We make workholding and gripping equipment and sell it through dealers to builders of automated cells.
We need a three-jaw pneumatic centric gripper that holds round parts from outside during loading and assembly.

1. Grip with 800 N per jaw at 6 bar, measured on 40 mm fingers. The friction payload is 12 kg (friction 0.1, safety factor 2).
2. Move each jaw 4 mm, all three together, in at most 0.1 s each way.
3. Work on filtered air from 4 to 6.5 bar, through a 5/2 valve.
4. If the air fails, keep hold of a 3 kg part on the same friction terms, without electricity.
5. Stay within 120 mm across the open jaws, 85 mm high without fingers, and 1.25 kg.
6. Fit our adapter: three M6 threads equally spaced on a 79 mm circle; two opposite 5 mm pins on that circle, 11 mm proud, square to one bolt; a central recess 66 mm wide and 18 mm deep.
7. Take air from M5 hose fittings, or from two adapter outlets 37.5 mm off centre, 18° either side of that bolt.
8. Accept existing fingers: foot 13.5 mm wide, two M5 screws 18 mm apart, a 7.5 mm cross tenon midway with a 6 mm locating hole.
9. Signal "open" and "closed or gripping" through standard 6.5 mm smooth inductive switches. Also take our magnetic position sensor (slot 33.5 × 6.6 mm, 7.5 mm deep, M4 clamp).
10. Take our sprung pressure piece: three guides between the jaws, in 8.5 mm holes 20 mm deep on a 44 mm circle.
11. Run in dry cells, IP40, for five million cycles.
12. Let dealers change seals with ordinary hand tools.
13. We expect 1,500 a year. This is a premium product.
14. We have CNC machining and grinding, and suppliers for castings, forgings, mouldings, sheet metal, springs, heat treatment, coatings and standard parts.

# The design

**What the grip asks of the drive**

1. *Load case.* Three jaws at 800 N make 2,400 N. With friction 0.1 and a safety factor of 2, that carries 2,400 × 0.1 / 2 = 120 N, or 12 kg. Each finger also tips its jaw: the force acts 55 mm above the guide's floor.

2. *One piston and a wedge.* Three radial cylinders would each need a bore of about 41 mm (800 N / 0.6 MPa), and would still need a linkage to centre the part. One axial piston with a three-armed wedge centres by its geometry. T-hooks on the arms drive the jaws both ways.

3. *Slope 1 in 2.* A 45° wedge would need about 3,700 N of thrust. Even with 500 N from a spring, that means a bore of about 84 mm, while the adapter's bolts leave less than 72 mm between their holes. At 1 in 2 (26.6°), with friction 0.1, the hooks need 3,000 N × tan(26.6° + 5.7°) = 1,900 N. The 3,000 N allows a fifth for friction in the tipped jaws, which is an estimate.

4. *Bore 57 mm, rod 16 mm.* The spring gives 500 N of the 1,900 N. The annulus gives 2,351 mm² × 0.6 MPa = 1,410 N. The piston travels 8.3 mm, so the wedge moves the jaws 4.15 mm; play in the hooks takes 0.13 mm, which leaves 4.02 mm at the jaws.

**Holding on without air**

5. *A spring, not trapped air.* A check valve holds only as long as seals and hoses do. A compression spring between cylinder roof and piston pushes the jaws closed whenever the air is off. It has 4.8 mm wire, 40 mm outside diameter and 3.25 active coils, at 38 N/mm. From 51.5 mm free it is pressed 13 mm closed and 21.3 mm open, for 500 and 810 N.

6. *Why it isn't stronger.* At 4 bar the piston opens with 2,552 mm² × 0.4 MPa = 1,020 N, 210 N more than the spring. Holding 12 kg would take a spring of about 1,900 N, which even 6 bar (1,530 N) could not open.

**Guides and hooks that carry the tipping finger**

7. *T-slots in the housing.* Separate steel rails would add pieces and joints. Each jaw has a foot 25.5 mm wide in a 25.6 mm slot. The finger's moment, 800 N × 50 mm over about 31 mm of guide, puts roughly 1.3 kN on its outer end. Ground, case-hardened 16MnCr5 slides on hard-anodised 7075-T6 with grease.

8. *Rod guide.* Equal jaw forces cancel. If one jaw alone meets the part, the hooks' whole 3,000 N falls on the rod: 3,000 / (16 × 15) = 12.5 MPa on average over its two lands, and more at the upper edge, because the hooks stand above the guide. A collar hanging inside the spring makes the guide 18 mm long without adding height. It is a piece of its own, because a closed groove would give up the rod seal only with the wedge out, and wedge and jaws need a fixture to go back. It slips over a 25 mm stub on the cylinder's roof, which takes its side load. Its floor closes the seal's groove from below, and the spring presses its 1 mm rim to the roof. The rod holds the piston 0.15 mm clear of the bore.

9. *Stops.* The piston's foot lands on the cap when closed, and its hub meets the collar when open. With empty jaws at 6.5 bar, 2,030 N lands on the 3.5 mm cap floor. An R3 fillet eases the corner; I estimate 72 MPa there, still to be tested.

**Fitting round the adapter and accessories**

10. *Body 90 mm.* The 7 mm bolt holes reach 43 mm from the axis, so a 45 mm radius leaves 2 mm outside them. The cap's 65 mm boss sinks into the adapter and takes the lower part of the piston.

11. *Air.* Two M5 ports have 3 mm airways. A stroke moves 21 cm³; in 0.1 s that is 30 m/s through 7.1 mm². The lower airway enters a 58.4 mm mouth, which the piston seal passes untouched before a cone leads it into the bore. Feeds from the adapter join both ports and are plugged when hoses are used.

12. *Sensing without wiring.* The gripper has no cable or board. Two switches stand under jaws 1 and 2, 0.6 mm from steel cams, and their cables leave through channels and flange notches. One cam trips at 2 mm of jaw travel ("closed or gripping"), the other at 3 mm ("open"). Nylon screws set them, because the switch doesn't sense nylon. Two magnets in the piston face the position sensor, and a pin between piston and rod keeps them there.

**Making 1,500 a year**

- Housing: turned and milled from 7075-T6 bar, hard anodised. A die-casting tool is hard to repay at this volume, and casting alloys take a poorer hard-anodised layer.
- Cap: turned 6061-T6, anodised. Piston and collar: turned 7075-T6, hard anodised.
- Jaws and wedge: milled 16MnCr5, case hardened, ground where they slide, with relief grooves for the wheel.
- Cover: laser-cut S235, countersunk, blackened.
- Gasket: NBR-bound cork, die cut.
- Cams: milled free-cutting steel, blackened.
- Spring: coiled, ends ground, shot peened.
- Bought: X-rings, O-ring, screws, plugs, pins, magnets, label. For the adapter supply, two O-rings 4 × 1.5 mm and two M5 plugs come in the box.

**Assembly and service**

1. Grease bore and guides.
2. Fit a locating pin to each jaw, cams with their nylon screws to jaws 1 and 2, then the lock screws. Slide the jaws half way in.
3. Lower the wedge until its toes are just over the jaws' entry steps. Push each jaw in until it butts on its toe, 8.6 mm out, then press the wedge home. Wedge and jaws move together here, so this step needs a fixture.
4. Fit the cover.
5. Fit pin, magnets and seals to the piston. Hold the jaws shut, slip rod seal and collar over the rod, insert the spring and lay the piston on it.
6. Drive the M6 central screw. It engages 18 mm and the spring is pressed 13 mm, so it bites 5 mm before the spring pushes. In service it lets the spring out fully before it comes free.
7. Fit gasket, cap, eight M4 screws, plugs and label.

To change seals, take off the cap, undo the central screw and draw the piston. For the rod seal, also lift out the spring, slip off the collar and pick the seal out of its open groove. Wedge and jaws stay in place.

**Check against the brief**

1. 800 N per jaw, 12 kg: to be tested. The estimate is 2,400 N in all at the closed end, where the spring is weakest. Longer fingers lower it. Only about 10 N of thrust is left for seal friction and the spring's tolerance, so the bore must grow unless the jaws prove to rub less than estimated.
2. Travel: to be tested. It is 4.02 mm by the nominal sizes, which leaves only 0.02 mm for tolerances. These must be added up before release, and the piston's stroke lengthened to cover them. Time: to be tested.
3. 4 to 6.5 bar: to be tested. At 4 bar only 210 N is left to overcome friction at full opening; if that is too little, the spring needs a lower rate. The two ports suit a 5/2 valve.
4. 3 kg without air: to be tested; 630 N is estimated, good for 3.2 kg. A heavier part can slip, so it needs form-fit fingers or a pressure-holding valve.
5. Size: met, 106 of 120 mm over the corners of the open jaws and 73.5 of 85 mm high. Mass: met by estimate, 1.1 of 1.25 kg.
6. Adapter: met. Bolt and pin holes lie on the 79 mm circle, the 11 mm pins have 12 mm of depth, and the boss is 65 × 17 mm in the 66 × 18 mm recess.
7. Air: met, with hoses (M5) or from the adapter (feeds 37.5 mm off centre, 18° either side of the bolt). The adapter supply also needs two O-rings and two M5 plugs for the side ports, which come in the box.
8. Fingers: met, with 13.6 mm pads, M5 threads 18 mm apart, and a 7.5 mm groove with a 6 mm pin midway.
9. Switches: met only with short barrels, because barrel and cable bend share 35 mm above the adapter. "Closed or gripping" covers parts gripped in the first 2 mm of travel, or 3 mm at its furthest setting, and cannot tell a held part from empty jaws. Barrel length and gripping range stay open until the buyer says whether they will do; if not, the switch seats and the cam must change. Position sensor: to be tested, for field strength over the whole stroke.
10. Pressure piece: met, with three 8.5 mm holes 20 mm deep on a 44 mm circle.
11. IP40: to be tested, with switches in their seats; the guides have no wipers. Five million cycles: to be tested, above all the cap's floor, the piston's floor and the anodised guides.
12. Seals: met. The screws need only hexagon keys, and the rod seal a pick. With the jaws shut, the rod's end stands 14.3 mm below the collar, so collar and seal slip off over it. Wedge and jaws stay hooked meanwhile: the cover stops the wedge after 8.8 mm, and they part only at 18.8 mm.
13. Cost: not costed.
14. Processes: met by the machining and suppliers listed, except for the die-cut gasket, which needs a source.

Another trade-off is inside gripping. The spring opposes it, and leaves only 1,530 − 810 = 720 N at the piston near full opening. If the air fails, it pulls the jaws off the part, which drops, so the manual must forbid gripping from inside.

design.py (build123d, millimetres) builds the pieces and their assembly, and ends with product, the parts list, where each made piece names the folder of its shop programs. Its other words: bodies: what moves as one, the first standing still; joins: how the copies of a body hold; joints: a tree, each at 0 in the pose drawn; stops: copies that meet at the end of a range; loops: pins that close a linkage; springs: their two ends; order: each copy with the way it comes from, and how far; show: about six seconds of the product at work; along: threaded on before the wire is fixed; yearly: how many are made in a year; spec: the ratings, loads, sizes and flows of such a product; aside: pushed off its place meanwhile; drives: what moves each axis; tools: tool points with their payload. Part 1 of 2:

FILE: design.py
"""Three-jaw pneumatic centric gripper, size 80, short stroke, closed by a spring when the air fails."""
from math import atan, cos, degrees, pi, radians, sin, sqrt, tan

from build123d import *


# ---- Layout. Angles run anticlockwise from +X.
BODY_D = 90
JAW_ANGLES = (90, 210, 330)
FACET_ANGLES = (30, 150, 270)
SWITCH_ANGLES = JAW_ANGLES[:2]      # the jaws that carry a cam, over a proximity switch
SENSOR_ANGLE = JAW_ANGLES[2]        # the jaw over the position sensor's slot
PORT_SIDE = FACET_ANGLES[0]         # the air ports lie under this facet
JAW_STROKE = 4                      # rated, from stop to stop
PISTON_STROKE = 8.3                 # gives the rated stroke after the hooks' play is taken up
SLOPE = 0.5                         # of the hooks
JAW_TRAVEL = SLOPE * PISTON_STROKE
WEDGE_ANGLE = degrees(atan(SLOPE))
EDGE = 0.4                          # chamfer on edges in view
LEAD = 0.3                          # lead-in on seats and spigots
DRILL_POINT, REAM_STOCK = 140, 0.2
PITCH = {2.5: 0.45, 3: 0.5, 4: 0.7, 5: 0.8, 6: 1}       # ISO 261 coarse threads

# ---- Housing. Heights count from its underside.
HOUSING_H = 48
GUIDE_FLOOR = 29.5
GUIDE_W, GUIDE_H = 25.6, 11
NECK_SLOT_W = 14
RELIEF_D, RELIEF_Y, RELIEF_RISE = 3, 11.8, 0.7          # grease grooves in the guide's lower corners
RELIEF_END = 16
FACET_R, FACET_LEAN, FACET_BEVEL = 33.7, 30, 0.8
FACET_RIM = 0.5                     # bevel along each facet's curved edge
MOUNT_PCD, MOUNT_D, MOUNT_MOUTH = 79, 7, 8.2            # three M6 bolts, ISO 273 coarse clearance
POCKET_W, POCKET_FLOOR = 12.4, 28
STAR_PCD, STAR_D = 44, 8.5          # guide holes for an optional pressure star
STAR_DEPTH = 20
PLUG_Z, PLUG_SEAT_D, PLUG_SEAT_R = 41.5, 7, 32.3
PLUG_THREAD, PLUG_L, PLUG_SUNK = 4, 4, 0.3
SWITCH_R, SWITCH_D = 39.5, 6.6      # seat for a 6.5 mm smooth-barrel switch, IEC 60947-5-2
SWITCH_SUNK, SWITCH_EYE_D = 0.5, 5.8                    # a shoulder stops the switch this far under the guide's floor
CHANNEL_W, CHANNEL_H = 7.5, 13
CLAMP_Z, NOTCH_H, NOTCH_FLOOR, NOTCH_END = 21.3, 5, 39.4, 9.4
NOTCH_CORNER = 1.5                  # round corners at the notch's end
CLAMP_THREAD, CLAMP_R = 3, 41.6     # takes the switch's clamp screw
CLIP_ANGLE, CLIP_THREAD, CLIP_DEPTH = 11.3, 4, 6        # takes a cable clip beside each switch
SENSOR_Z, SENSOR_L, SENSOR_W, SENSOR_FLOOR = 19, 33.5, 6.6, 37.5
FLAT_R, FLAT_FROM = 43.3, 3
FLAT_THREAD, FLAT_THREAD_Z, FLAT_THREAD_DEPTH = 4, 7.5, 6
LABEL_ANGLE, LABEL_Z, LABEL_L, LABEL_W, LABEL_T = 240, 18.3, 27, 10.5, 0.2

# ---- Cylinder
BORE_D, ROOF = 57, 23.5
MOUTH_D, MOUTH_H, BORE_LEAD = 58.4, 6.2, 2              # the piston seal passes the lower airway untouched, then a 20 degree cone
ROD_D, ROD_PLAY = 16, 0.07
COLLAR_D, COLLAR_END = 29, 8.5      # centres the spring and makes the rod's guide 18 long
COLLAR_RIM, COLLAR_PLAY = 1, 0.04   # the spring presses its rim to the roof; with the spring out it slips off and frees the rod seal
STUB_D, STUB_GAP = 25, 0.1          # hangs from the roof inside the collar, just short of its floor
ROD_SEAL = (15.6, 1.78)             # X-ring, bore and cord, AS568-016
ROD_GROOVE_D, ROD_GROOVE_W = 19, 2.4
WELL_D, WELL_FLOOR = 18.5, 26.5     # the room in which the wedge moves
WELL_ARM_W, WELL_ARM_R, WELL_CORNER = 11, 23.5, 4.5
# The guide's lands are 3 below the seal and 12 above it. One jaw's rated force puts 4 MPa on them, the whole drive on one jaw 12 (mean).
ROD_SEAL_Z = COLLAR_END + 4.5
PORT_SPREAD = 18
PORTS = ((PORT_SIDE - PORT_SPREAD, 4.5), (PORT_SIDE + PORT_SPREAD, ROOF))   # angle and height: opening, closing; both clear of the seal's travel
PORT_THREAD, PORT_DEPTH, PORT_CORE_DEPTH = 5, 5, 8.5    # M5 air fittings
PORT_FACE_D, PORT_FACE_R = 8, 44.5
AIRWAY_D, AIRWAY_END_R = 3, 27      # the upper one runs on as a groove in the roof
FEED_R, FEED_D = 37.5, 3.3          # hose-free feeds through the flange
FEED_SEAT_D, FEED_SEAT_DEPTH = 7, 1.1                   # for O-rings 4 x 1.5
GASKET_D, GASKET_T, GASKET_EAR_W, GASKET_HOLE_D = 66, 1, 10, 5
GASKET_RECESS, GASKET_PLAY, GASKET_FILLET = 0.8, 0.2, 2
GASKET_ROOM = 1.2                   # round the gasket, for it to spread into

# ---- Cap
BOSS_D, BOSS_H, FLANGE_T = 65, 17, 6
CAP_H = BOSS_H + FLANGE_T
CAP_BORE_D, CAP_FLOOR = 53, 3.5
CAP_ROOT = 3                        # fillet between wall and floor, which bends each time the piston lands on it
SPIGOT_H, SPIGOT_PLAY = 3, 0.08
CAP_SCREW, CAP_SCREW_L, CAP_SCREW_PCD = 4, 16, 79
CAP_SCREW_ANGLES = [PORT_SIDE + side * a for a in (33, 76, 105, 155) for side in (1, -1)]
CAP_SCREW_HOLE, CAP_SCREW_SINK, CAP_THREAD_DEPTH = 4.5, 9.4, 11.5
DRAIN_ANGLE, DRAIN_DEPTH = CAP_SCREW_ANGLES[3], 16.5
DOWEL_D, DOWEL_DEPTH = 5, 6         # H7 holes in the housing for the robot adapter's ISO 2338 pins
DOWEL_HOLE = 5.3                    # the pins pass freely through the flange
DOWEL_ANGLES = (PORT_SIDE + 90, PORT_SIDE - 90)

# ---- Cover
COVER_D, COVER_T, COVER_FLAT = 34, 2.5, 15.4
COVER_SCREW, COVER_SCREW_L, COVER_SCREW_PCD = 3, 8, 25
COVER_HOLE, COVER_SINK = 4, 8

# ---- Base jaw. X counts from the gripper's axis with the jaw closed, Z from the guide's floor.
GUIDE_PLAY = 0.04                   # on each face, ground to match the jaw's own slot
FOOT_W, FOOT_TOP = GUIDE_W - 2 * GUIDE_PLAY, GUIDE_H - GUIDE_PLAY
NECK_W, JAW_H, JAW_END, JAW_EDGE = 13.6, 18.3, 47.2, 0.5
PAD_Z, STEP_X = 15.3, 18.7
NECK_RELIEF_H, NECK_RELIEF_DEPTH = 1, 0.25
GROOVE_X, GROOVE_W, GROOVE_DEPTH = 32.8, 7.5, 2.5       # takes the finger's tenon
FINGER_THREAD, FINGER_PITCH, FINGER_DEPTH, FINGER_MOUTH = 5, 18, 7.5, 6.2
PIN_D, PIN_L, PIN_TOP = 6, 8, 14.5  # ISO 2338 pin that centres the finger sideways
PIN_HOLE = 5.98                     # ground for a press fit
NOSE_X = 4.3                        # the slanted inner end at the jaw's top
LIP_T, HOOK_SLOT_T, HOOK_SLOT_W, HOOK_MOUTH_W = 3, 3.2, 10, 5.2
ENTRY_DEPTH, ENTRY_STOP_X, LIP_TIP_X = 2, 11.4, 6.5     # a step in the nose: its wall butts on the wedge's toe for hooking in
DOVETAIL_W, DOVETAIL_H, DOVETAIL_ANGLE = 13.8, 4.5, 76
DOVETAIL_END, DOVETAIL_CORNER = 26.3, 4                 # the jaw's own steel stays 4.7 short of the switch's face
CAM_AXIS_Z = 2.4
LOCK_X, LOCK_THREAD, LOCK_L, LOCK_MOUTH, LOCK_SUNK = 44.5, 3, 4, 4.2, 0.6

# ---- Cams. A switch (range 1.5) trips where a cam's edge passes its middle; beside that edge it sees no metal for 5 upward.
# The switch cam on jaw 2 reports "closed or gripping": on up to 2 of jaw travel, and set between 0.5 and 3.
# The window cam on jaw 1 reports "open": its inner block comes over the switch at 3, and is set between 1.5 and 3.7.
# A cam is pushed in until its screw meets the dovetail's end, and is then locked from the side.
CAM_SUNK, CAM_PLAY = 0.7, 0.1
CAM_L, CAM_LEAD = 9, 0.5
CAM_NOTCH_W, CAM_NOTCH_DEPTH = 1.6, 1
WINDOW_CAM_L, WINDOW_FROM, WINDOW_L, WINDOW_W, WINDOW_CORNER = 16, 2, 8, 9, 1.6
ADJUSTER, ADJUSTER_HOLE = 2.5, 2.7  # a nylon screw, which the switch doesn't sense
ADJUSTER_L, ADJUSTER_THREAD_L, ADJUSTER_SEAT_D = 20, 5, 3.2
CAM_FACE_X = JAW_END - CAM_SUNK

# ---- Wedge. Heights count from the underside of its head.
ARM_ANGLES = [a - JAW_ANGLES[0] for a in JAW_ANGLES]
WEDGE_Z = 27                        # in the housing, jaws closed
WEDGE_D, WEDGE_H, WEDGE_HUB_D, WEDGE_FILLET = 40, 12.2, 16.8, 4.5
HOOK_W, HOOK_WEB_W, HOOK_PLAY = 9.6, 4.6, 0.06
HOOK_CLEAR = 0.2                    # between the wedge's core and the jaw's end
HOOK_LEAD = 0.8                     # lead-in on both sides of each hook's lower end
ROD_RELIEF_W, ROD_RELIEF_D, ROD_LEAD = 1.1, 15.4, 1.2
CENTRE_SCREW, CENTRE_SCREW_L = 6, 25
CENTRE_ENGAGED, CENTRE_DEPTH = 18, 20                   # the screw bites 5 before the spring presses, and lets it out again
CLOCK_PIN_D, CLOCK_PIN_L, CLOCK_PIN_R = 2.5, 6, 5.5     # ISO 2338 pin between piston and rod: keeps the magnets toward the sensor
CLOCK_SEAT_D, CLOCK_SEAT_DEPTH, CLOCK_SEAT_MOUTH = 2.48, 3.5, 2.9           # reamed in the piston for a press fit
CLOCK_HOLE_D, CLOCK_HOLE_DEPTH = 2.7, 3.2               # in the rod's end

# ---- Piston. Heights count from its foot, which rests on the cap with the jaws closed.
PISTON_PLAY, ROOF_GAP = 0.3, 0.5    # the rod carries the piston clear of the bore, which only the seal touches
PISTON_FOOT_D, PISTON_FOOT_H, PISTON_FLOOR = 20, 0.5, 3.5
SKIRT_D, CROWN_T, HUB_D, PILOT_DEPTH = 46, 8, 22, 6
SEAT_D = 41                         # the spring's pocket
HUB_ROOT = 2                        # fillet between hub and floor, which bends at every grip
PISTON_SEAL = (52.07, 2.62)         # X-ring, bore and cord, AS568-137
PISTON_GROOVE_D, PISTON_GROOVE_W = 52.5, 3.4
CENTRE_HOLE, CENTRE_SEAT_D = 6.6, 11
CENTRE_SEAL = (15.5, 1.5)           # O-ring round the rod, bore and cord: keeps air from passing along the central screw
CENTRE_GLAND_D, CENTRE_GLAND_W, CENTRE_GLAND_DEPTH = 18.3, 2, 2.6           # depth to its middle
MAGNET_D, MAGNET_L, MAGNET_R, MAGNET_HOLE = 4, 5, 23.4, 4.1
MAGNET_ANGLES = (SENSOR_ANGLE - 7, SENSOR_ANGLE + 7)    # like poles up, behind the sensor's slot: about 4 mT on its floor over the whole stroke
CROWN_TOP = CAP_H + ROOF - ROOF_GAP - PISTON_STROKE - CAP_FLOOR
HUB_TOP = CAP_H + COLLAR_END - PISTON_STROKE - CAP_FLOOR
PISTON_SEAL_Z = CROWN_TOP - CROWN_T / 2
CENTRE_SEAT_Z = HUB_TOP - PILOT_DEPTH - (CENTRE_SCREW_L - CENTRE_ENGAGED)
ROD_L = CAP_H + WEDGE_Z - (CAP_FLOOR + HUB_TOP - PILOT_DEPTH)

# ---- Closing spring, shot peened, ends closed and ground: 38 N/mm, 500 N closed and 810 N open (shear 480 and 780 MPa), and then still 5 from solid
SPRING_WIRE, SPRING_D, SPRING_COILS, SPRING_FREE = 4.8, 40, 3.25, 51.5
SPRING_L = CAP_H + ROOF - COLLAR_RIM - CAP_FLOOR - PISTON_FLOOR

# ---- Ratings. With friction of 0.1 on hooks and guides, the 2:1 wedge turns 1410 N of air and 500 N of spring into
# 2400 N of grip on fingers 40 long (2600 N at 20, 2000 N at 80). The payload is a friction grip at 6 bar (0.1, safety factor 2).
# Without air the spring keeps 630 N, which is rated for 3 kg; heavier work takes form-fit fingers or the user's pressure-holding valve.
BAR, MOST_BAR = 6, 6.5
CLOSING_N, MOST_CLOSING_N = (round(bar / 10 * pi / 4 * (BORE_D**2 - ROD_D**2)) for bar in (BAR, MOST_BAR))
JAW_N, FINGER_L, PAYLOAD_KG = 800, 40, 12

BODY_R = BODY_D / 2
UP = (Align.CENTER, Align.CENTER, Align.MIN)
DOWN = (Align.CENTER, Align.CENTER, Align.MAX)


def polar(r, angle):
    return r * cos(radians(angle)), r * sin(radians(angle))


def ring(r, angles, z=0, flip=False):
    """Places on a circle, X pointing outward; flipped for work from below."""
    return [Rot(0, 0, a) * Pos(r, 0, z) * Rot(180 * flip, 0, 0) for a in angles]


def wall(angle, r, z):
    """An upright plane at r from the axis that faces outward; its X runs round the body and its Y up."""
    return Plane((*polar(r, angle), z), x_dir=(*polar(1, angle + 90), 0), z_dir=(*polar(1, angle), 0))


def slant(z):
    """The plane of a jaw's slanted inner end, for a piece whose origin is z above the guide's floor. Its normal points into the jaw and its X down the slope."""
    a = radians(WEDGE_ANGLE)
    return Plane((NOSE_X + SLOPE * (JAW_H - z), 0, 0), x_dir=(sin(a), 0, -cos(a)), z_dir=(cos(a), 0, sin(a)))


def mirrored(half):
    """A symmetric outline from its right half."""
    return half + [(-x, y) for x, y in reversed(half)]


def point_length(d):
    return d / 2 / tan(radians(DRILL_POINT / 2))


def tap_drill(thread):
    return round(thread - PITCH[thread], 2)


def drill_depth(thread, depth):
    """A blind tapped hole is drilled two pitches deeper than its thread."""
    return depth + 2 * PITCH[thread]


def turned(profile):
    """A body of revolution about Z from (radius, height) points."""
    with BuildPart() as body:
        with BuildSketch(Plane.XZ):
            with BuildLine():
                Polyline(*profile, close=True)
            make_face()
        revolve(axis=Axis.Z)
    return body.part


def hole(*steps, mouth=0, point=False):
    """The room of a hole down -Z: (diameter, depth) steps, a 90 degree mouth, and the drill's point."""
    first, (last, end) = steps[0][0], steps[-1]
    profile = [(0, 0), (mouth / 2, 0), (first / 2, (first - mouth) / 2)] if mouth else [(0, 0), (first / 2, 0)]
    for (d, depth), (following, _) in zip(steps, steps[1:]):
        profile += [(d / 2, -depth), (following / 2, -depth)]
    return turned(profile + [(last / 2, -end), (0, -end - point * point_length(last))])


def tapped(thread, depth, mouth=0):
    """The room of a blind tapped hole."""
    return hole((thread, depth), (tap_drill(thread), drill_depth(thread, depth)), mouth=mouth or thread + 2 * LEAD, point=True)


def gasket_outline(grow=0):
    """A disc over the bore with an ear at each air feed."""
    with BuildSketch() as outline:
        Circle(GASKET_D / 2 + grow)
        with Locations(*ring(FEED_R / 2, [angle for angle, _ in PORTS])):
            SlotCenterToCenter(FEED_R, GASKET_EAR_W + 2 * grow)
        roots = outline.edges().filter_by(GeomType.LINE).vertices().sort_by_distance((0, 0, 0))[:2 * len(PORTS)]
        fillet(roots, GASKET_FILLET - grow)
    return outline.sketch


def facet_x(z):
    return FACET_R + (HOUSING_H - z) * tan(radians(FACET_LEAN))


def facet_cuts():
    """What the three facets take off the round body."""
    low, high = HOUSING_H / 2, HOUSING_H + 1
    with BuildPart() as cuts:
        for angle in FACET_ANGLES:
            with BuildSketch(Plane.XZ.rotated((0, 0, angle))):
                Polygon((facet_x(low), low), (facet_x(low), high), (facet_x(high), high), align=None)
            extrude(amount=BODY_R, both=True)
    return cuts.part


def dovetail_half(z):
    """Half the dovetail slot's width at z above the guide's floor."""
    return DOVETAIL_W / 2 - (DOVETAIL_H - z) / tan(radians(DOVETAIL_ANGLE))


def make_housing():
    top, far = HOUSING_H, BODY_R + 2
    bore, mouth, stub, rod, guide_top = BORE_D / 2, MOUTH_D / 2, STUB_D / 2, ROD_D / 2, GUIDE_FLOOR + GUIDE_H
    stub_end, groove_high = ROD_SEAL_Z - ROD_GROOVE_W / 2 + STUB_GAP, ROD_SEAL_Z + ROD_GROOVE_W / 2
    with BuildPart() as housing:
        # round body with three sloping facets, bevelled along their curved edges
        Cylinder(BODY_R, top, align=UP)
        add(facet_cuts(), mode=Mode.SUBTRACT)
        chamfer(housing.edges().filter_by(GeomType.ELLIPSE), FACET_RIM)
        # bevels at both rims and between facets and top face
        add(turned([(0, 0), (BODY_R - LEAD, 0), (far, far - BODY_R + LEAD), (far, top - EDGE - far + BODY_R), (BODY_R - EDGE, top), (0, top)]), mode=Mode.INTERSECT)
        bevel_x = facet_x(top - FACET_BEVEL)
        for angle in FACET_ANGLES:
            with BuildSketch(Plane.XZ.rotated((0, 0, angle))):
                Polygon((bevel_x + FACET_BEVEL, top - 2 * FACET_BEVEL), (bevel_x + FACET_BEVEL, top + FACET_BEVEL),
                        (bevel_x - 2 * FACET_BEVEL, top + FACET_BEVEL), align=None)
            extrude(amount=BODY_R, both=True, mode=Mode.SUBTRACT)
        # cylinder with its wider mouth, and the stub with the rod's guide and the seal groove, open below
        add(turned([
            (0, 0), (mouth + LEAD, 0), (mouth + LEAD, GASKET_RECESS), (mouth, GASKET_RECESS + LEAD), (mouth, MOUTH_H), (bore, MOUTH_H + BORE_LEAD),
            (bore, ROOF), (stub, ROOF), (stub, stub_end + EDGE), (stub - EDGE, stub_end),
            (ROD_GROOVE_D / 2 + LEAD, stub_end), (ROD_GROOVE_D / 2, stub_end + LEAD),
            (ROD_GROOVE_D / 2, groove_high), (rod, groove_high), (rod, WELL_FLOOR - LEAD), (rod + LEAD, WELL_FLOOR), (0, WELL_FLOOR),
        ]), mode=Mode.SUBTRACT)
        # three T-slots with a grease groove in each lower corner
        for angle in JAW_ANGLES:
            with BuildSketch(wall(angle, 0, 0)):
                Polygon(*mirrored([
                    (GUIDE_W / 2, GUIDE_FLOOR), (GUIDE_W / 2, guide_top), (NECK_SLOT_W / 2, guide_top),
                    (NECK_SLOT_W / 2, top - EDGE), (NECK_SLOT_W / 2 + 2 * EDGE, top + EDGE),
                ]), align=None)
            extrude(amount=far, mode=Mode.SUBTRACT)
            with Locations(wall(angle, far, GUIDE_FLOOR + RELIEF_RISE)):
                with Locations((RELIEF_Y, 0), (-RELIEF_Y, 0)):
                    add(hole((RELIEF_D, far - RELIEF_END), point=True), mode=Mode.SUBTRACT)
        # three-armed well for the wedge
        with BuildSketch(Plane.XY.offset(WELL_FLOOR)):
            with Locations(*ring(WELL_ARM_R / 2, JAW_ANGLES)):
                RectangleRounded(WELL_ARM_R, WELL_ARM_W, WELL_CORNER)
        extrude(amount=guide_top - WELL_FLOOR, mode=Mode.SUBTRACT)
        with Locations((0, 0, top)):
            add(hole((WELL_D, top - WELL_FLOOR), mouth=WELL_D + 2 * EDGE), mode=Mode.SUBTRACT)
        # bolt pockets and mounting holes
        with BuildSketch(Plane.XY.offset(POCKET_FLOOR)):
            with Locations(*ring(MOUNT_PCD / 2 + POCKET_W / 2, FACET_ANGLES)):
                SlotCenterToCenter(POCKET_W, POCKET_W)
        extrude(amount=top, mode=Mode.SUBTRACT)
        with Locations(*ring(MOUNT_PCD / 2, FACET_ANGLES, POCKET_FLOOR)):
            add(hole((MOUNT_D, top), mouth=MOUNT_MOUTH), mode=Mode.SUBTRACT)
        # pressure star holes, each with a plugged side thread, and the cover's threads
        with Locations(*ring(STAR_PCD / 2, FACET_ANGLES, top)):
            add(hole((STAR_D, STAR_DEPTH), mouth=STAR_D + 2 * EDGE, point=True), mode=Mode.SUBTRACT)
        with Locations(*[wall(angle, PLUG_SEAT_R, PLUG_Z) for angle in FACET_ANGLES]):
            Cylinder(PLUG_SEAT_D / 2, POCKET_W, align=UP, mode=Mode.SUBTRACT)
            add(hole((PLUG_THREAD, PLUG_SEAT_R - STAR_PCD / 2), mouth=PLUG_THREAD + 2 * LEAD), mode=Mode.SUBTRACT)
        with Locations(*ring(COVER_SCREW_PCD / 2, FACET_ANGLES, top)):
            add(hole((COVER_SCREW, top - guide_top + 1), mouth=COVER_SCREW + 2 * LEAD), mode=Mode.SUBTRACT)
        # two proximity switch seats: cable channel, shouldered bore, clamp notch and thread, clip thread
        with BuildSketch():
            with Locations(*ring(SWITCH_R + CHANNEL_W / 2, SWITCH_ANGLES)):
                SlotCenterToCenter(CHANNEL_W, CHANNEL_W)
        extrude(amount=CHANNEL_H, mode=Mode.SUBTRACT)
        with Locations(*ring(SWITCH_R, SWITCH_ANGLES, flip=True)):
            add(hole((SWITCH_D, GUIDE_FLOOR - SWITCH_SUNK), (SWITCH_EYE_D, GUIDE_FLOOR + 1)), mode=Mode.SUBTRACT)
        for angle in SWITCH_ANGLES:
            with BuildSketch(wall(angle, NOTCH_FLOOR, CLAMP_Z)):
                with Locations((-NOTCH_END, 0)):
                    RectangleRounded(BODY_R / 2, NOTCH_H, NOTCH_CORNER, align=(Align.MAX, Align.CENTER))
            extrude(amount=far - NOTCH_FLOOR, mode=Mode.SUBTRACT)
            with Locations(Rot(0, 0, angle) * Pos(CLAMP_R, -NOTCH_END - 1, CLAMP_Z) * Rot(90, 0, 0)):
                add(hole((CLAMP_THREAD, NOTCH_END)), mode=Mode.SUBTRACT)
            with Locations(wall(angle + CLIP_ANGLE, BODY_R, CLAMP_Z)):
                add(tapped(CLIP_THREAD, CLIP_DEPTH), mode=Mode.SUBTRACT)
        # position sensor slot, bevelled toward a flat with a thread for its clamp
        with BuildSketch(wall(SENSOR_ANGLE, SENSOR_FLOOR, SENSOR_Z)):
            SlotOverall(SENSOR_L, SENSOR_W)
        extrude(amount=far - SENSOR_FLOOR, mode=Mode.SUBTRACT)
        with BuildSketch(wall(SENSOR_ANGLE, FLAT_R, FLAT_FROM)):
            Rectangle(SENSOR_L, SENSOR_Z - FLAT_FROM, align=(Align.CENTER, Align.MIN))
        extrude(amount=far - FLAT_R, mode=Mode.SUBTRACT)
        with Locations(wall(SENSOR_ANGLE, FLAT_R, SENSOR_Z - SENSOR_W / 2)):
            Box(SENSOR_L - SENSOR_W, EDGE * sqrt(2), EDGE * sqrt(2), rotation=(45, 0, 0), mode=Mode.SUBTRACT)
        with Locations(wall(SENSOR_ANGLE, FLAT_R, FLAT_THREAD_Z)):
            add(tapped(FLAT_THREAD, FLAT_THREAD_DEPTH), mode=Mode.SUBTRACT)
        # air ports, their ways into the cylinder and their feeds from below
        for angle, z in PORTS:
            with Locations(wall(angle, PORT_FACE_R, z)):
                Cylinder(PORT_FACE_D / 2, far - PORT_FACE_R, align=UP, mode=Mode.SUBTRACT)
                add(hole((PORT_THREAD, PORT_DEPTH), (tap_drill(PORT_THREAD), PORT_CORE_DEPTH), mouth=PORT_THREAD + 2 * LEAD, point=True), mode=Mode.SUBTRACT)
                add(hole((AIRWAY_D, PORT_FACE_R - AIRWAY_END_R), point=True), mode=Mode.SUBTRACT)
            with Locations(*ring(FEED_R, [angle], flip=True)):
                add(hole((FEED_D, z), point=True), mode=Mode.SUBTRACT)
        # underside: gasket recess, cap threads and dowel holes
        extrude(gasket_outline(GASKET_ROOM), amount=GASKET_RECESS, mode=Mode.SUBTRACT)
        with Locations(*ring(CAP_SCREW_PCD / 2, CAP_SCREW_ANGLES, flip=True)):
            add(tapped(CAP_SCREW, CAP_THREAD_DEPTH), mode=Mode.SUBTRACT)
        # one cap thread's core runs on into the sensor's slot, and drains it
        with Locations(*ring(CAP_SCREW_PCD / 2, [DRAIN_ANGLE], flip=True)):
            add(hole((tap_drill(CAP_SCREW), DRAIN_DEPTH), point=True), mode=Mode.SUBTRACT)
        with Locations(*ring(MOUNT_PCD / 2, DOWEL_ANGLES, flip=True)):
            add(hole((DOWEL_D, DOWEL_DEPTH), (DOWEL_D - REAM_STOCK, DOWEL_DEPTH + 1), mouth=DOWEL_D + 2 * LEAD, point=True), mode=Mode.SUBTRACT)
    return housing.part


def make_cap():
    boss, room, spigot, top = BOSS_D / 2, CAP_BORE_D / 2, (MOUTH_D - SPIGOT_PLAY) / 2, CAP_H + SPIGOT_H
    feeds = [angle for angle, _ in PORTS]
    with BuildPart() as cap:
        # flanged cup
        add(turned([
            (0, 0), (boss - EDGE, 0), (boss, EDGE), (boss, BOSS_H), (BODY_R - LEAD, BOSS_H), (BODY_R, BOSS_H + LEAD),
            (BODY_R, CAP_H - LEAD), (BODY_R - LEAD, CAP_H), (spigot, CAP_H), (spigot, top - LEAD), (spigot - LEAD, top),
            (room + LEAD, top), (room, top - LEAD), (room, CAP_FLOOR), (0, CAP_FLOOR),
        ]))
        # fillet round the floor
        fillet(cap.edges().filter_by_position(Axis.Z, CAP_FLOOR, CAP_FLOOR), CAP_ROOT)
        # notches for the switches and their cables
        with BuildSketch(Plane.XY.offset(BOSS_H)):
            with Locations(*ring(SWITCH_R + SWITCH_D / 2, SWITCH_ANGLES)):
                SlotCenterToCenter(SWITCH_D, SWITCH_D)
        extrude(amount=FLANGE_T, mode=Mode.SUBTRACT)
        # holes for mounting bolts, dowels, cap screws and air feeds
        with Locations(*ring(MOUNT_PCD / 2, FACET_ANGLES, BOSS_H, flip=True)):
            add(hole((MOUNT_D, FLANGE_T), mouth=MOUNT_D + 2 * LEAD), mode=Mode.SUBTRACT)
        with Locations(*ring(MOUNT_PCD / 2, DOWEL_ANGLES, BOSS_H, flip=True)):
            add(hole((DOWEL_HOLE, FLANGE_T), mouth=DOWEL_HOLE + 2 * LEAD), mode=Mode.SUBTRACT)
        with Locations(*ring(CAP_SCREW_PCD / 2, CAP_SCREW_ANGLES, BOSS_H, flip=True)):
            add(hole((CAP_SCREW_HOLE, FLANGE_T), mouth=CAP_SCREW_SINK), mode=Mode.SUBTRACT)
        with Locations(*ring(FEED_R, feeds, BOSS_H, flip=True)):
            add(hole((FEED_SEAT_D, FEED_SEAT_DEPTH), (PLUG_THREAD, FLANGE_T)), mode=Mode.SUBTRACT)
    return cap.part


def foot_section():
    """The right half of the jaw's foot, up to the root of its neck."""
    foot, neck, e = FOOT_W / 2, NECK_W / 2, JAW_EDGE
    return [(foot - e, GUIDE_PLAY), (foot, GUIDE_PLAY + e), (foot, FOOT_TOP - e), (foot - e, FOOT_TOP), (neck, FOOT_TOP)]


def make_base_jaw():
    end = slant(0)
    with BuildPart() as jaw:
        # T-section, stepped down to the finger pads
        with BuildSketch(Plane.YZ):
            Polygon(*mirrored([*foot_section(), (NECK_W / 2, JAW_H)]), align=None)
        extrude(amount=JAW_END)
        with Locations((STEP_X, 0, PAD_Z)):
            Box(JAW_END, GUIDE_W, JAW_H, align=(Align.MIN, Align.CENTER, Align.MIN), mode=Mode.SUBTRACT)
        # cross groove for the finger, and broken edges on what stands out of the housing
        with Locations((GROOVE_X, 0, PAD_Z - GROOVE_DEPTH)):
            Box(GROOVE_W, GUIDE_W, JAW_H, align=UP, mode=Mode.SUBTRACT)
        outer_pad = jaw.faces().filter_by(Plane.XY).sort_by(Axis.X)[-1]
        chamfer(outer_pad.edges().filter_by(Axis.X), JAW_EDGE)
        chamfer(jaw.faces().sort_by(Axis.X)[-1].edges(), LEAD)
        # grinding relief at each root of the neck
        with Locations((0, 0, FOOT_TOP)):
            with GridLocations(0, NECK_W, 1, 2):
                Box(2 * JAW_END + 1, 2 * NECK_RELIEF_DEPTH, NECK_RELIEF_H, align=UP, mode=Mode.SUBTRACT)
        # slanted inner end with lead-ins for the guide and the T-slot for the wedge's hook
        split(bisect_by=end, keep=Keep.TOP)
        with Locations(end):
            with GridLocations(0, FOOT_W, 1, 2):
                Box(4 * JAW_H, JAW_EDGE * sqrt(2), JAW_EDGE * sqrt(2), rotation=(45, 0, 0), mode=Mode.SUBTRACT)
        with Locations(end):
            Box(4 * JAW_H, HOOK_MOUTH_W, 2 * LIP_T, mode=Mode.SUBTRACT)
        with Locations(end.offset(LIP_T)):
            Box(4 * JAW_H, HOOK_SLOT_W, HOOK_SLOT_T, align=UP, mode=Mode.SUBTRACT)
        # entry step with blunted lips, over which the hook finds the T-slot
        with Locations((ENTRY_STOP_X, 0, JAW_H - ENTRY_DEPTH)):
            Box(JAW_END, GUIDE_W, JAW_H, align=(Align.MAX, Align.CENTER, Align.MIN), mode=Mode.SUBTRACT)
        split(bisect_by=Plane.YZ.offset(LIP_TIP_X), keep=Keep.TOP)
        # the finger's pin hole and its two threads
        with Locations((GROOVE_X, 0, PAD_Z - GROOVE_DEPTH)):
            add(hole((PIN_HOLE, PAD_Z - GROOVE_DEPTH - PIN_TOP + PIN_L), mouth=PIN_D + 2 * LEAD), mode=Mode.SUBTRACT)
        with Locations((GROOVE_X, 0, PAD_Z)):
            with GridLocations(FINGER_PITCH, 0, 2, 1):
                add(tapped(FINGER_THREAD, FINGER_DEPTH, FINGER_MOUTH), mode=Mode.SUBTRACT)
        # dovetail for the switch cam, and a lock screw's thread from either side
        with BuildSketch(Plane.XY.offset(DOVETAIL_H)):
            with Locations((DOVETAIL_END, 0)):
                RectangleRounded(JAW_END, DOVETAIL_W, DOVETAIL_CORNER, align=(Align.MIN, Align.CENTER))
        with BuildSketch():
            narrowing = DOVETAIL_W / 2 - dovetail_half(0)
            with Locations((DOVETAIL_END + narrowing, 0)):
                RectangleRounded(JAW_END, 2 * dovetail_half(0), DOVETAIL_CORNER - narrowing, align=(Align.MIN, Align.CENTER))
        loft(ruled=True, mode=Mode.SUBTRACT)
        with Locations(*[Pos(LOCK_X, side * FOOT_W / 2, CAM_AXIS_Z) * Rot(-side * 90, 0, 0) for side in (1, -1)]):
            add(hole((LOCK_THREAD, FOOT_W / 3), mouth=LOCK_MOUTH), mode=Mode.SUBTRACT)
        # square seat for the tip of the cam's adjusting screw
        with Locations(wall(0, DOVETAIL_END, CAM_AXIS_Z)):
            Cylinder(ADJUSTER_SEAT_D / 2, CAM_L, align=UP, mode=Mode.SUBTRACT)
    return jaw.part


def wedge_outline():
    """Three arms on a round hub."""
    with BuildSketch() as outline:
        Circle(WEDGE_HUB_D / 2)
        with Locations(*ring(WEDGE_D / 3, ARM_ANGLES)):
            Rectangle(WEDGE_D / 2, HOOK_W)
        fillet([v for v in outline.vertices() if Vector(v).length < WEDGE_HUB_D], WEDGE_FILLET)
    return outline.sketch


def make_wedge():
    """Hardened wedge piston: three slanted T-hooks on a ground rod"""
    rod, end = (ROD_D - ROD_PLAY) / 2, slant(WEDGE_Z - GUIDE_FLOOR)
    with BuildPart() as wedge:
        # three-armed head, cut from a turned disc whose rim gives each hook a blunt toe
        extrude(wedge_outline(), amount=WEDGE_H)
        add(turned([(0, 0), (WEDGE_D / 2 - EDGE, 0), (WEDGE_D / 2, EDGE), (WEDGE_D / 2, WEDGE_H), (0, WEDGE_H)]), mode=Mode.INTERSECT)
        # each arm's slanted face, and the two grooves for the jaw's lips
        for arm in ring(0, ARM_ANGLES):
            with Locations(arm * end.offset(LIP_T + HOOK_SLOT_T - HOOK_PLAY).location):
                Box(4 * WEDGE_H, 2 * HOOK_W, WEDGE_H, align=UP, mode=Mode.SUBTRACT)
            with Locations(arm * end.offset(-HOOK_CLEAR).location):
                with GridLocations(0, HOOK_WEB_W + HOOK_W, 1, 2):
                    Box(4 * WEDGE_H, HOOK_W, HOOK_CLEAR + LIP_T + HOOK_PLAY, align=UP, mode=Mode.SUBTRACT)
        # lead-ins on the hooks' sides
        for arm in ring(WEDGE_D / 2, ARM_ANGLES):
            with Locations(arm):
                with GridLocations(0, HOOK_W, 1, 2):
                    Box(2 * HOOK_SLOT_T, HOOK_LEAD * sqrt(2), HOOK_LEAD * sqrt(2), rotation=(45, 0, 0), mode=Mode.SUBTRACT)
        # rod with a grinding relief, a lead-in for the seals, the central screw's thread and the clocking pin's hole
        add(turned([
            (0, -ROD_L), (rod - EDGE, -ROD_L), (rod, ROD_LEAD - ROD_L), (rod, -ROD_RELIEF_W),
            (ROD_RELIEF_D / 2, -ROD_RELIEF_W), (ROD_RELIEF_D / 2, 0), (0, 0),
        ]))
        with Locations(Pos(0, 0, -ROD_L) * Rot(180, 0, 0)):
            add(tapped(CENTRE_SCREW, CENTRE_DEPTH), mode=Mode.SUBTRACT)
        with Locations(*ring(CLOCK_PIN_R, ARM_ANGLES[-1:], -ROD_L, flip=True)):
            add(hole((CLOCK_HOLE_D, CLOCK_HOLE_DEPTH), mouth=CLOCK_HOLE_D + 2 * LEAD, point=True), mode=Mode.SUBTRACT)
    return wedge.part


def make_collar():
    """Slips over the housing's stub, closes the rod seal's groove and guides the rod below it"""
    rod, collar, room, rim = ROD_D / 2, COLLAR_D / 2, (STUB_D + COLLAR_PLAY) / 2, SPRING_D / 2
    floor, top = ROD_SEAL_Z - ROD_GROOVE_W / 2 - COLLAR_END, ROOF - COLLAR_END
    with BuildPart() as part:
        add(turned([
            (rod + LEAD, 0), (collar - 2 * EDGE, 0), (collar, 2 * EDGE), (collar, top - COLLAR_RIM), (rim, top - COLLAR_RIM), (rim, top),
            (room + LEAD, top), (room, top - LEAD), (room, floor), (rod, floor), (rod, LEAD),
        ]))
    return part.part


def make_piston():
    """Cup piston with a sealed crown, a spring pocket and a hub for the wedge's rod"""
    crown, skirt, hub, under = (BORE_D - PISTON_PLAY) / 2, SKIRT_D / 2, HUB_D / 2, CROWN_TOP - CROWN_T
    groove_low, groove_high = PISTON_SEAL_Z - PISTON_GROOVE_W / 2, PISTON_SEAL_Z + PISTON_GROOVE_W / 2
    with BuildPart() as piston:
        add(turned([
            (0, 0), (PISTON_FOOT_D / 2, 0), (PISTON_FOOT_D / 2 + PISTON_FOOT_H, PISTON_FOOT_H), (skirt - EDGE, PISTON_FOOT_H),
            (skirt, PISTON_FOOT_H + EDGE), (skirt, under), (crown - EDGE, under), (crown, under + EDGE),
            (crown, groove_low), (PISTON_GROOVE_D / 2, groove_low), (PISTON_GROOVE_D / 2, groove_high), (crown, groove_high),
            (crown, CROWN_TOP - 2 * EDGE), (crown - 2 * EDGE, CROWN_TOP), (SEAT_D / 2 + LEAD, CROWN_TOP), (SEAT_D / 2, CROWN_TOP - LEAD),
            (SEAT_D / 2, PISTON_FLOOR), (hub, PISTON_FLOOR), (hub, HUB_TOP - LEAD), (hub - LEAD, HUB_TOP), (0, HUB_TOP),
        ]))
        # fillet at the hub's root
        fillet(piston.edges().filter_by_position(Axis.Z, PISTON_FLOOR, PISTON_FLOOR).sort_by(SortBy.RADIUS)[0], HUB_ROOT)
        # pilot for the rod with the O-ring's gland, and the central screw's seat
        with Locations((0, 0, HUB_TOP)):
            add(hole((ROD_D, CENTRE_GLAND_DEPTH - CENTRE_GLAND_W / 2), (CENTRE_GLAND_D, CENTRE_GLAND_DEPTH + CENTRE_GLAND_W / 2),
                     (ROD_D, PILOT_DEPTH), (CENTRE_HOLE, HUB_TOP), mouth=ROD_D + 2 * LEAD), mode=Mode.SUBTRACT)
        with Locations(Rot(180, 0, 0)):
            add(hole((CENTRE_SEAT_D, CENTRE_SEAT_Z), mouth=CENTRE_SEAT_D + 2 * LEAD), mode=Mode.SUBTRACT)
        # the clocking pin's seat and two magnet pockets, all toward the position sensor
        with Locations(*ring(CLOCK_PIN_R, [SENSOR_ANGLE], HUB_TOP - PILOT_DEPTH)):
            add(hole((CLOCK_SEAT_D, CLOCK_SEAT_DEPTH), (CLOCK_PIN_D - REAM_STOCK, CLOCK_SEAT_DEPTH + 0.6), mouth=CLOCK_SEAT_MOUTH, point=True), mode=Mode.SUBTRACT)
        with Locations(*ring(MAGNET_R, MAGNET_ANGLES, CROWN_TOP)):
            add(hole((MAGNET_HOLE, MAGNET_L), mouth=MAGNET_HOLE + 2 * LEAD), mode=Mode.SUBTRACT)
    return piston.part


def cover_outline():
    """A disc with a flat toward each jaw."""
    with BuildSketch() as outline:
        Circle(COVER_D / 2)
        with Locations(*ring(COVER_FLAT, JAW_ANGLES)):
            Rectangle(COVER_D, COVER_D, align=(Align.MIN, Align.CENTER), mode=Mode.SUBTRACT)
    return outline.sketch


def make_cover():
    with BuildPart() as cover:
        extrude(cover_outline(), amount=COVER_T)
        with Locations(*ring(COVER_SCREW_PCD / 2, FACET_ANGLES, COVER_T)):
            add(hole((COVER_HOLE, COVER_T), mouth=COVER_SINK), mode=Mode.SUBTRACT)
    return cover.part


def make_gasket():
    """Seals the cap and both air feeds, squeezed by a fifth"""
    with BuildPart() as gasket:
        with BuildSketch():
            add(gasket_outline())
            Circle(MOUTH_D / 2 + GASKET_PLAY, mode=Mode.SUBTRACT)
            with Locations(*ring(FEED_R, [angle for angle, _ in PORTS])):
                Circle(GASKET_HOLE_D / 2, mode=Mode.SUBTRACT)
        extrude(amount=GASKET_T)
    return gasket.part


def cam_section():
    """The cam's dovetail about its screw's axis."""
    return mirrored([(dovetail_half(z) - CAM_PLAY / 2, z - CAM_AXIS_Z) for z in (CAM_PLAY, DOVETAIL_H - CAM_PLAY / 2)])


def cam_slide(length):
    """A dovetail slide from its outer face down -Z, tapped at its inner end for the adjusting screw."""
    with BuildPart() as slide:
        with BuildSketch():
            Polygon(*cam_section(), align=None)
        extrude(amount=-length)
        # lead-in for the dovetail
        chamfer(slide.faces().sort_by(Axis.Z)[0].edges(), CAM_LEAD)
        add(hole((ADJUSTER_HOLE, length - ADJUSTER_THREAD_L), (ADJUSTER, length)), mode=Mode.SUBTRACT)
        # notch over the screw
        Box(CAM_NOTCH_W, DOVETAIL_H, CAM_NOTCH_DEPTH, align=(Align.CENTER, Align.MIN, Align.MAX), mode=Mode.SUBTRACT)
    return slide.part


def make_switch_cam():
    """Covers its switch while the jaws are closed or gripping."""
    with BuildPart() as cam:
        add(cam_slide(CAM_L))
    return cam.part


def make_window_cam():
    """Its window stands over the switch until the jaws are open"""
    with BuildPart() as cam:
        add(cam_slide(WINDOW_CAM_L))
        with BuildSketch(Plane.XZ):
            with Locations((0, -WINDOW_FROM)):
                RectangleRounded(WINDOW_W, WINDOW_L, WINDOW_CORNER, align=(Align.CENTER, Align.MAX))
        extrude(amount=DOVETAIL_H, both=True, mode=Mode.SUBTRACT)
    return cam.part


def make_closing_spring():
    """The room that the spring takes as fitted. It keeps a grip without air"""
    with BuildPart() as spring:
        Cylinder(SPRING_D / 2, SPRING_L, align=UP)
        Cylinder(SPRING_D / 2 - SPRING_WIRE, SPRING_L, align=UP, mode=Mode.SUBTRACT)
    return spring.part


# ---- Bought parts
def x_ring(mean_d, cord):
    """A four-lipped ring, drawn unsqueezed in the middle of its gland."""
    with BuildPart() as seal:
        with BuildSketch(Plane.XZ):
            with Locations((mean_d / 2, 0)):
                RectangleRounded(cord, cord, cord / 5)
                with PolarLocations(0.65 * cord, 4):
                    Circle(cord / 4, mode=Mode.SUBTRACT)
        revolve(axis=Axis.Z)
    return seal.part


def make_piston_seal():
    return x_ring((BORE_D + PISTON_GROOVE_D) / 2, PISTON_SEAL[1])


def make_rod_seal():
    return x_ring((ROD_D - ROD_PLAY + ROD_GROOVE_D) / 2, ROD_SEAL[1])


def make_centre_seal():
    """Drawn unsqueezed in the middle of its gland."""
    bore, cord = CENTRE_SEAL
    with BuildPart() as seal:
        Torus((bore + cord) / 2, cord / 2)
    return seal.part


def screw(profile, top, key, key_depth):
    """A turned screw with a hexagon socket."""
    with BuildPart() as body:
        add(turned(profile))
        with BuildSketch(Plane.XY.offset(top)):
            RegularPolygon(key / 2, 6, major_radius=False)
        extrude(amount=-key_depth, mode=Mode.SUBTRACT)
    return body.part


def cap_head(d, length, head, key):
    """ISO 4762."""
    tip = 0.1 * d
    return screw([(0, -length), (d / 2 - tip, -length), (d / 2, tip - length), (d / 2, 0), (head / 2, 0), (head / 2, d - tip), (head / 2 - tip, d), (0, d)], d, key, 0.55 * d)


def sunk_head_d(d):
    return 2.24 * d


def sunk_head(d, length, key):
    """ISO 10642."""
    tip, head = 0.1 * d, sunk_head_d(d)
    return screw([(0, -length), (d / 2 - tip, -length), (d / 2, tip - length), (d / 2, (d - head) / 2), (head / 2, 0), (0, 0)], 0, key, 0.44 * d)


def set_screw_tip(d):
    return 0.76 * d


def set_screw(d, length):
    """ISO 4026."""
    tip = (d - set_screw_tip(d)) / 2
    return screw([(0, -length), (d / 2 - tip, -length), (d / 2, tip - length), (d / 2, 0), (0, 0)], 0, d / 2, 0.39 * length)


def make_central_screw():
    return cap_head(CENTRE_SCREW, CENTRE_SCREW_L, 10, 5)


def make_adjusting_screw():
    """DIN 551, slotted."""
    with BuildPart() as body:
        Cylinder(ADJUSTER / 2, ADJUSTER_L, align=DOWN)
        chamfer(body.edges().filter_by(GeomType.CIRCLE), 0.1 * ADJUSTER)
        Box(0.4, ADJUSTER, 0.8, align=DOWN, mode=Mode.SUBTRACT)
    return body.part


def make_cap_screw():
    return sunk_head(CAP_SCREW, CAP_SCREW_L, 2.5)


def make_cover_screw():
    return sunk_head(COVER_SCREW, COVER_SCREW_L, 2)


def make_plug():
    return set_screw(PLUG_THREAD, PLUG_L)


def make_lock_screw():
    return set_screw(LOCK_THREAD, LOCK_L)


def dowel(d, length):
    """ISO 2338."""
    with BuildPart() as pin:
        Cylinder(d / 2, length, align=UP)
        chamfer(pin.edges().filter_by(GeomType.CIRCLE), d / 10)
    return pin.part


def make_finger_pin():
    return dowel(PIN_D, PIN_L)


def make_clocking_pin():
    return dowel(CLOCK_PIN_D, CLOCK_PIN_L)


def make_magnet():
    with BuildPart() as magnet:
        Cylinder(MAGNET_D / 2, MAGNET_L, align=UP)
        chamfer(magnet.edges().filter_by(GeomType.CIRCLE), 0.2)
    return magnet.part


def make_label():
    """The rating label, blank, as it lies on the housing's wall."""
    with BuildPart() as label:
        with BuildSketch(Plane.YZ):
            SlotOverall(LABEL_L, LABEL_W, rotation=90)
        extrude(amount=BODY_D)
        Cylinder(BODY_R + LABEL_T, 2 * LABEL_L, mode=Mode.INTERSECT)
        Cylinder(BODY_R, 2 * LABEL_L, mode=Mode.SUBTRACT)
    return label.part

# ---- Places in the product
GUIDE_Z = CAP_H + GUIDE_FLOOR
TOP_Z = CAP_H + HOUSING_H
LOCKED_Y = dovetail_half(CAM_AXIS_Z + set_screw_tip(LOCK_THREAD) / 2) - CAM_PLAY / 2 + LOCK_L      # a lock screw's top, with its tip on the cam

if __name__ == "__main__":
    base_jaw, adjusting_screw = make_base_jaw(), make_adjusting_screw()
    cap_screw, cover_screw, plug, lock_screw = make_cap_screw(), make_cover_screw(), make_plug(), make_lock_screw()
    finger_pin, magnet = make_finger_pin(), make_magnet()
    cam_z = GUIDE_Z + CAM_AXIS_Z
    cap_screw_z = BOSS_H + (CAP_SCREW_SINK - sunk_head_d(CAP_SCREW)) / 2
    cover_screw_z = TOP_Z + COVER_T - (COVER_SINK - sunk_head_d(COVER_SCREW)) / 2
    assembly = Compound(children=[
        Pos(0, 0, CAP_H) * make_housing(),  # Housing-1
        Pos(0, 0, 0) * make_cap(),  # Cap-1
        Pos(0, 0, CAP_H + COLLAR_END) * make_collar(),  # Collar-1
        Pos(0, 0, CAP_H) * make_gasket(),  # Gasket-1
        Pos(0, 0, TOP_Z) * make_cover(),  # Cover-1
        Pos(0, 0, CAP_H + WEDGE_Z) * Rot(0, 0, JAW_ANGLES[0]) * make_wedge(),  # Wedge-1
        Pos(0, 0, CAP_FLOOR) * make_piston(),  # Piston-1
        Pos(0, 0, CAP_FLOOR + PISTON_FLOOR) * make_closing_spring(),  # Closing spring-1
        Pos(0, 0, CAP_FLOOR + PISTON_SEAL_Z) * make_piston_seal(),  # Piston seal-1
        Pos(0, 0, CAP_H + ROD_SEAL_Z) * make_rod_seal(),  # Rod seal-1
        Pos(0, 0, CAP_FLOOR + HUB_TOP - CENTRE_GLAND_DEPTH) * make_centre_seal(),  # Centre seal-1
        Pos(0, 0, CAP_FLOOR + CENTRE_SEAT_Z) * Rot(180, 0, 0) * make_central_screw(),  # Central screw-1
        Pos(*polar(CLOCK_PIN_R, SENSOR_ANGLE), CAP_FLOOR + HUB_TOP - PILOT_DEPTH - CLOCK_SEAT_DEPTH) * make_clocking_pin(),  # Clocking pin-1
        *[place * magnet for place in ring(MAGNET_R, MAGNET_ANGLES, CAP_FLOOR + CROWN_TOP - MAGNET_L)],  # Magnet
        *[place * base_jaw for place in ring(0, JAW_ANGLES, GUIDE_Z)],  # Base jaw
        *[place * finger_pin for place in ring(GROOVE_X, JAW_ANGLES, GUIDE_Z + PIN_TOP - PIN_L)],  # Finger pin
        wall(SWITCH_ANGLES[0], CAM_FACE_X, cam_z).location * make_window_cam(),  # Window cam-1
        wall(SWITCH_ANGLES[1], CAM_FACE_X, cam_z).location * make_switch_cam(),  # Switch cam-1
        *[wall(a, DOVETAIL_END + ADJUSTER_L, cam_z).location * adjusting_screw for a in SWITCH_ANGLES],  # Adjusting screw
        *[Rot(0, 0, a) * Pos(LOCK_X, LOCKED_Y, cam_z) * Rot(-90, 0, 0) * lock_screw for a in SWITCH_ANGLES],  # Lock screw
        Rot(0, 0, SENSOR_ANGLE) * Pos(LOCK_X, LOCK_SUNK - FOOT_W / 2, cam_z) * Rot(90, 0, 0) * lock_screw,  # Lock screw-3
        *[place * cap_screw for place in ring(CAP_SCREW_PCD / 2, CAP_SCREW_ANGLES, cap_screw_z, flip=True)],  # Cap screw
        *[place * cover_screw for place in ring(COVER_SCREW_PCD / 2, FACET_ANGLES, cover_screw_z)],  # Cover screw
        *[wall(a, PLUG_SEAT_R - PLUG_SUNK, CAP_H + PLUG_Z).location * plug for a in FACET_ANGLES],  # Facet plug
        *[place * plug for place in ring(FEED_R, [a for a, _ in PORTS], BOSS_H + FEED_SEAT_DEPTH + PLUG_SUNK, flip=True)],  # Feed plug
        Rot(0, 0, LABEL_ANGLE) * Pos(0, 0, CAP_H + LABEL_Z) * make_label(),  # Label-1
    ])


def at(r, angle, z=0):
    return [*polar(r, angle), z]


def copies(name, count):
    return [f"{name}-{n + 1}" for n in range(count)]


JAWS = list(enumerate(JAW_ANGLES, 1))
HOOK_Z = CAP_H + (GUIDE_FLOOR + WEDGE_Z + WEDGE_H) / 2
HOOK_R = NOSE_X + SLOPE * (GUIDE_Z + JAW_H - HOOK_Z) + (LIP_T + HOOK_SLOT_T / 2) / cos(radians(WEDGE_ANGLE))
HOOK_ENTRY = WEDGE_D / 2 - ENTRY_STOP_X     # how far out a jaw stands when its entry step butts on the wedge's toe
CAMS = {1: "Window cam-1", 2: "Switch cam-1"}


def jaw_parts(n):
    return [f"Base jaw-{n}", f"Finger pin-{n}", f"Lock screw-{n}", *([CAMS[n], f"Adjusting screw-{n}"] if n in CAMS else [])]


def jaw_steps(n, angle):
    cam_steps = [{"put": [name], "from": at(1, angle), "travel": 25} for name in jaw_parts(n)[3:]]
    return [
        {"group": f"jaw {n}", "steps": [
            {"put": [f"Base jaw-{n}"]},
            {"put": [f"Finger pin-{n}"], "from": [0, 0, 1], "travel": 15},
            *cam_steps,
            {"put": [f"Lock screw-{n}"], "from": at(1, angle + (90 if n in CAMS else -90)), "travel": 12},
        ]},
        {"put": [f"@jaw {n}"], "from": at(1, angle), "travel": 50},
    ]


# Supply: compressed air, 4 to 6.5 bar, from the user's 5/2 valve. The lower M5 port feeds the room under the piston and opens
# the jaws; the upper one feeds the room above it and closes them. Venting both leaves the spring's grip. There is no electric
# rail, board or cable: the two inductive switches and the magnetic position sensor (10 to 30 V DC, 200 mA) are the user's, and
# only their seats, cams and magnets belong to the gripper.
# Every screw and plug goes in with medium-strength threadlocker, except the cams' adjusting and lock screws, which the user sets.
product = {
    "name": "Three-jaw pneumatic centric gripper, size 80",
    "yearly": 1500,
    "pieces": {
        "Housing": {"folder": "housing", "material": "aluminium 7075-T6", "finish": "#9a9470 anodised aluminium"},
        "Cap": {"folder": "cap", "material": "aluminium 6061-T6", "finish": "#232326 anodised aluminium"},
        "Base jaw": {"folder": "base_jaw", "material": "case-hardening steel 16MnCr5", "finish": "blackened steel"},      # its ground faces are bright
        "Wedge": {"folder": "wedge", "material": "case-hardening steel 16MnCr5", "finish": "steel"},
        "Piston": {"folder": "piston", "material": "aluminium 7075-T6", "finish": "#6f6d62 anodised aluminium"},
        "Collar": {"folder": "collar", "material": "aluminium 7075-T6", "finish": "#6f6d62 anodised aluminium"},
        "Cover": {"folder": "cover", "material": "mild steel S235", "finish": "blackened steel"},
        "Gasket": {"folder": "gasket", "material": "rubber NBR", "finish": "black rubber"},     # NBR-bound cork
        "Switch cam": {"folder": "switch_cam", "material": "free-cutting steel 11SMnPb30", "finish": "blackened steel"},
        "Window cam": {"folder": "window_cam", "material": "free-cutting steel 11SMnPb30", "finish": "blackened steel"},
        "Closing spring": {"folder": "closing_spring", "material": "spring steel", "finish": "steel"},
        "Piston seal": {"bought": f"X-ring seal {PISTON_SEAL[0]} x {PISTON_SEAL[1]} NBR 70", "material": "rubber NBR", "finish": "black rubber", "grams": 1.2},
        "Rod seal": {"bought": f"X-ring seal {ROD_SEAL[0]} x {ROD_SEAL[1]} NBR 70", "material": "rubber NBR", "finish": "black rubber", "grams": 0.2},
        "Centre seal": {"bought": f"ORING {CENTRE_SEAL[0]}x{CENTRE_SEAL[1]}", "material": "rubber NBR", "finish": "black rubber"},
        "Central screw": {"bought": f"ISO4762 M{CENTRE_SCREW}x{CENTRE_SCREW_L}", "finish": "blackened steel"},       # class 12.9, 10 N m
        "Cap screw": {"bought": f"ISO10642 M{CAP_SCREW}x{CAP_SCREW_L}", "finish": "stainless steel"},
        "Cover screw": {"bought": f"ISO10642 M{COVER_SCREW}x{COVER_SCREW_L}", "finish": "stainless steel"},
        "Adjusting screw": {"bought": f"nylon slotted set screw DIN 551 M{ADJUSTER} x {ADJUSTER_L}", "material": "PA6", "finish": "white plastic", "grams": 0.1,
                            "threads": [{"male": True, "d": ADJUSTER, "pitch": PITCH[ADJUSTER], "from": [0, 0, 0], "to": [0, 0, -ADJUSTER_L]}]},
        "Lock screw": {"bought": f"ISO4026 M{LOCK_THREAD}x{LOCK_L}", "finish": "blackened steel"},      # the third has no cam to lock, and is threadlocked
        "Facet plug": {"bought": f"ISO4026 M{PLUG_THREAD}x{PLUG_L}", "finish": "#5c5a55 steel"},
        "Feed plug": {"bought": f"ISO4026 M{PLUG_THREAD}x{PLUG_L}", "finish": "stainless steel"},       # pre-coated with sealant; taken out for a hose-free supply, whose O-rings and M5 plugs come in the box
        "Finger pin": {"bought": f"ISO2338 {PIN_D}x{PIN_L}", "finish": "steel"},
        "Clocking pin": {"bought": f"ISO2338 {CLOCK_PIN_D}x{CLOCK_PIN_L}", "finish": "steel"},
        "Magnet": {"bought": f"MAGNET {MAGNET_D}x{MAGNET_L}"},
        "Label": {"bought": f"self-adhesive label {LABEL_L} x {LABEL_W}", "material": "PET", "finish": "#1668c4 plastic", "grams": 0.1},
    },
    "bodies": {
        "housing": ["Housing-1", "Cap-1", "Collar-1"],
        "piston": ["Piston-1", "Wedge-1", "Central screw-1", "Piston seal-1", "Centre seal-1", "Clocking pin-1", *copies("Magnet", 2)],
        **{f"jaw {n}": jaw_parts(n) for n, _ in JAWS},
    },
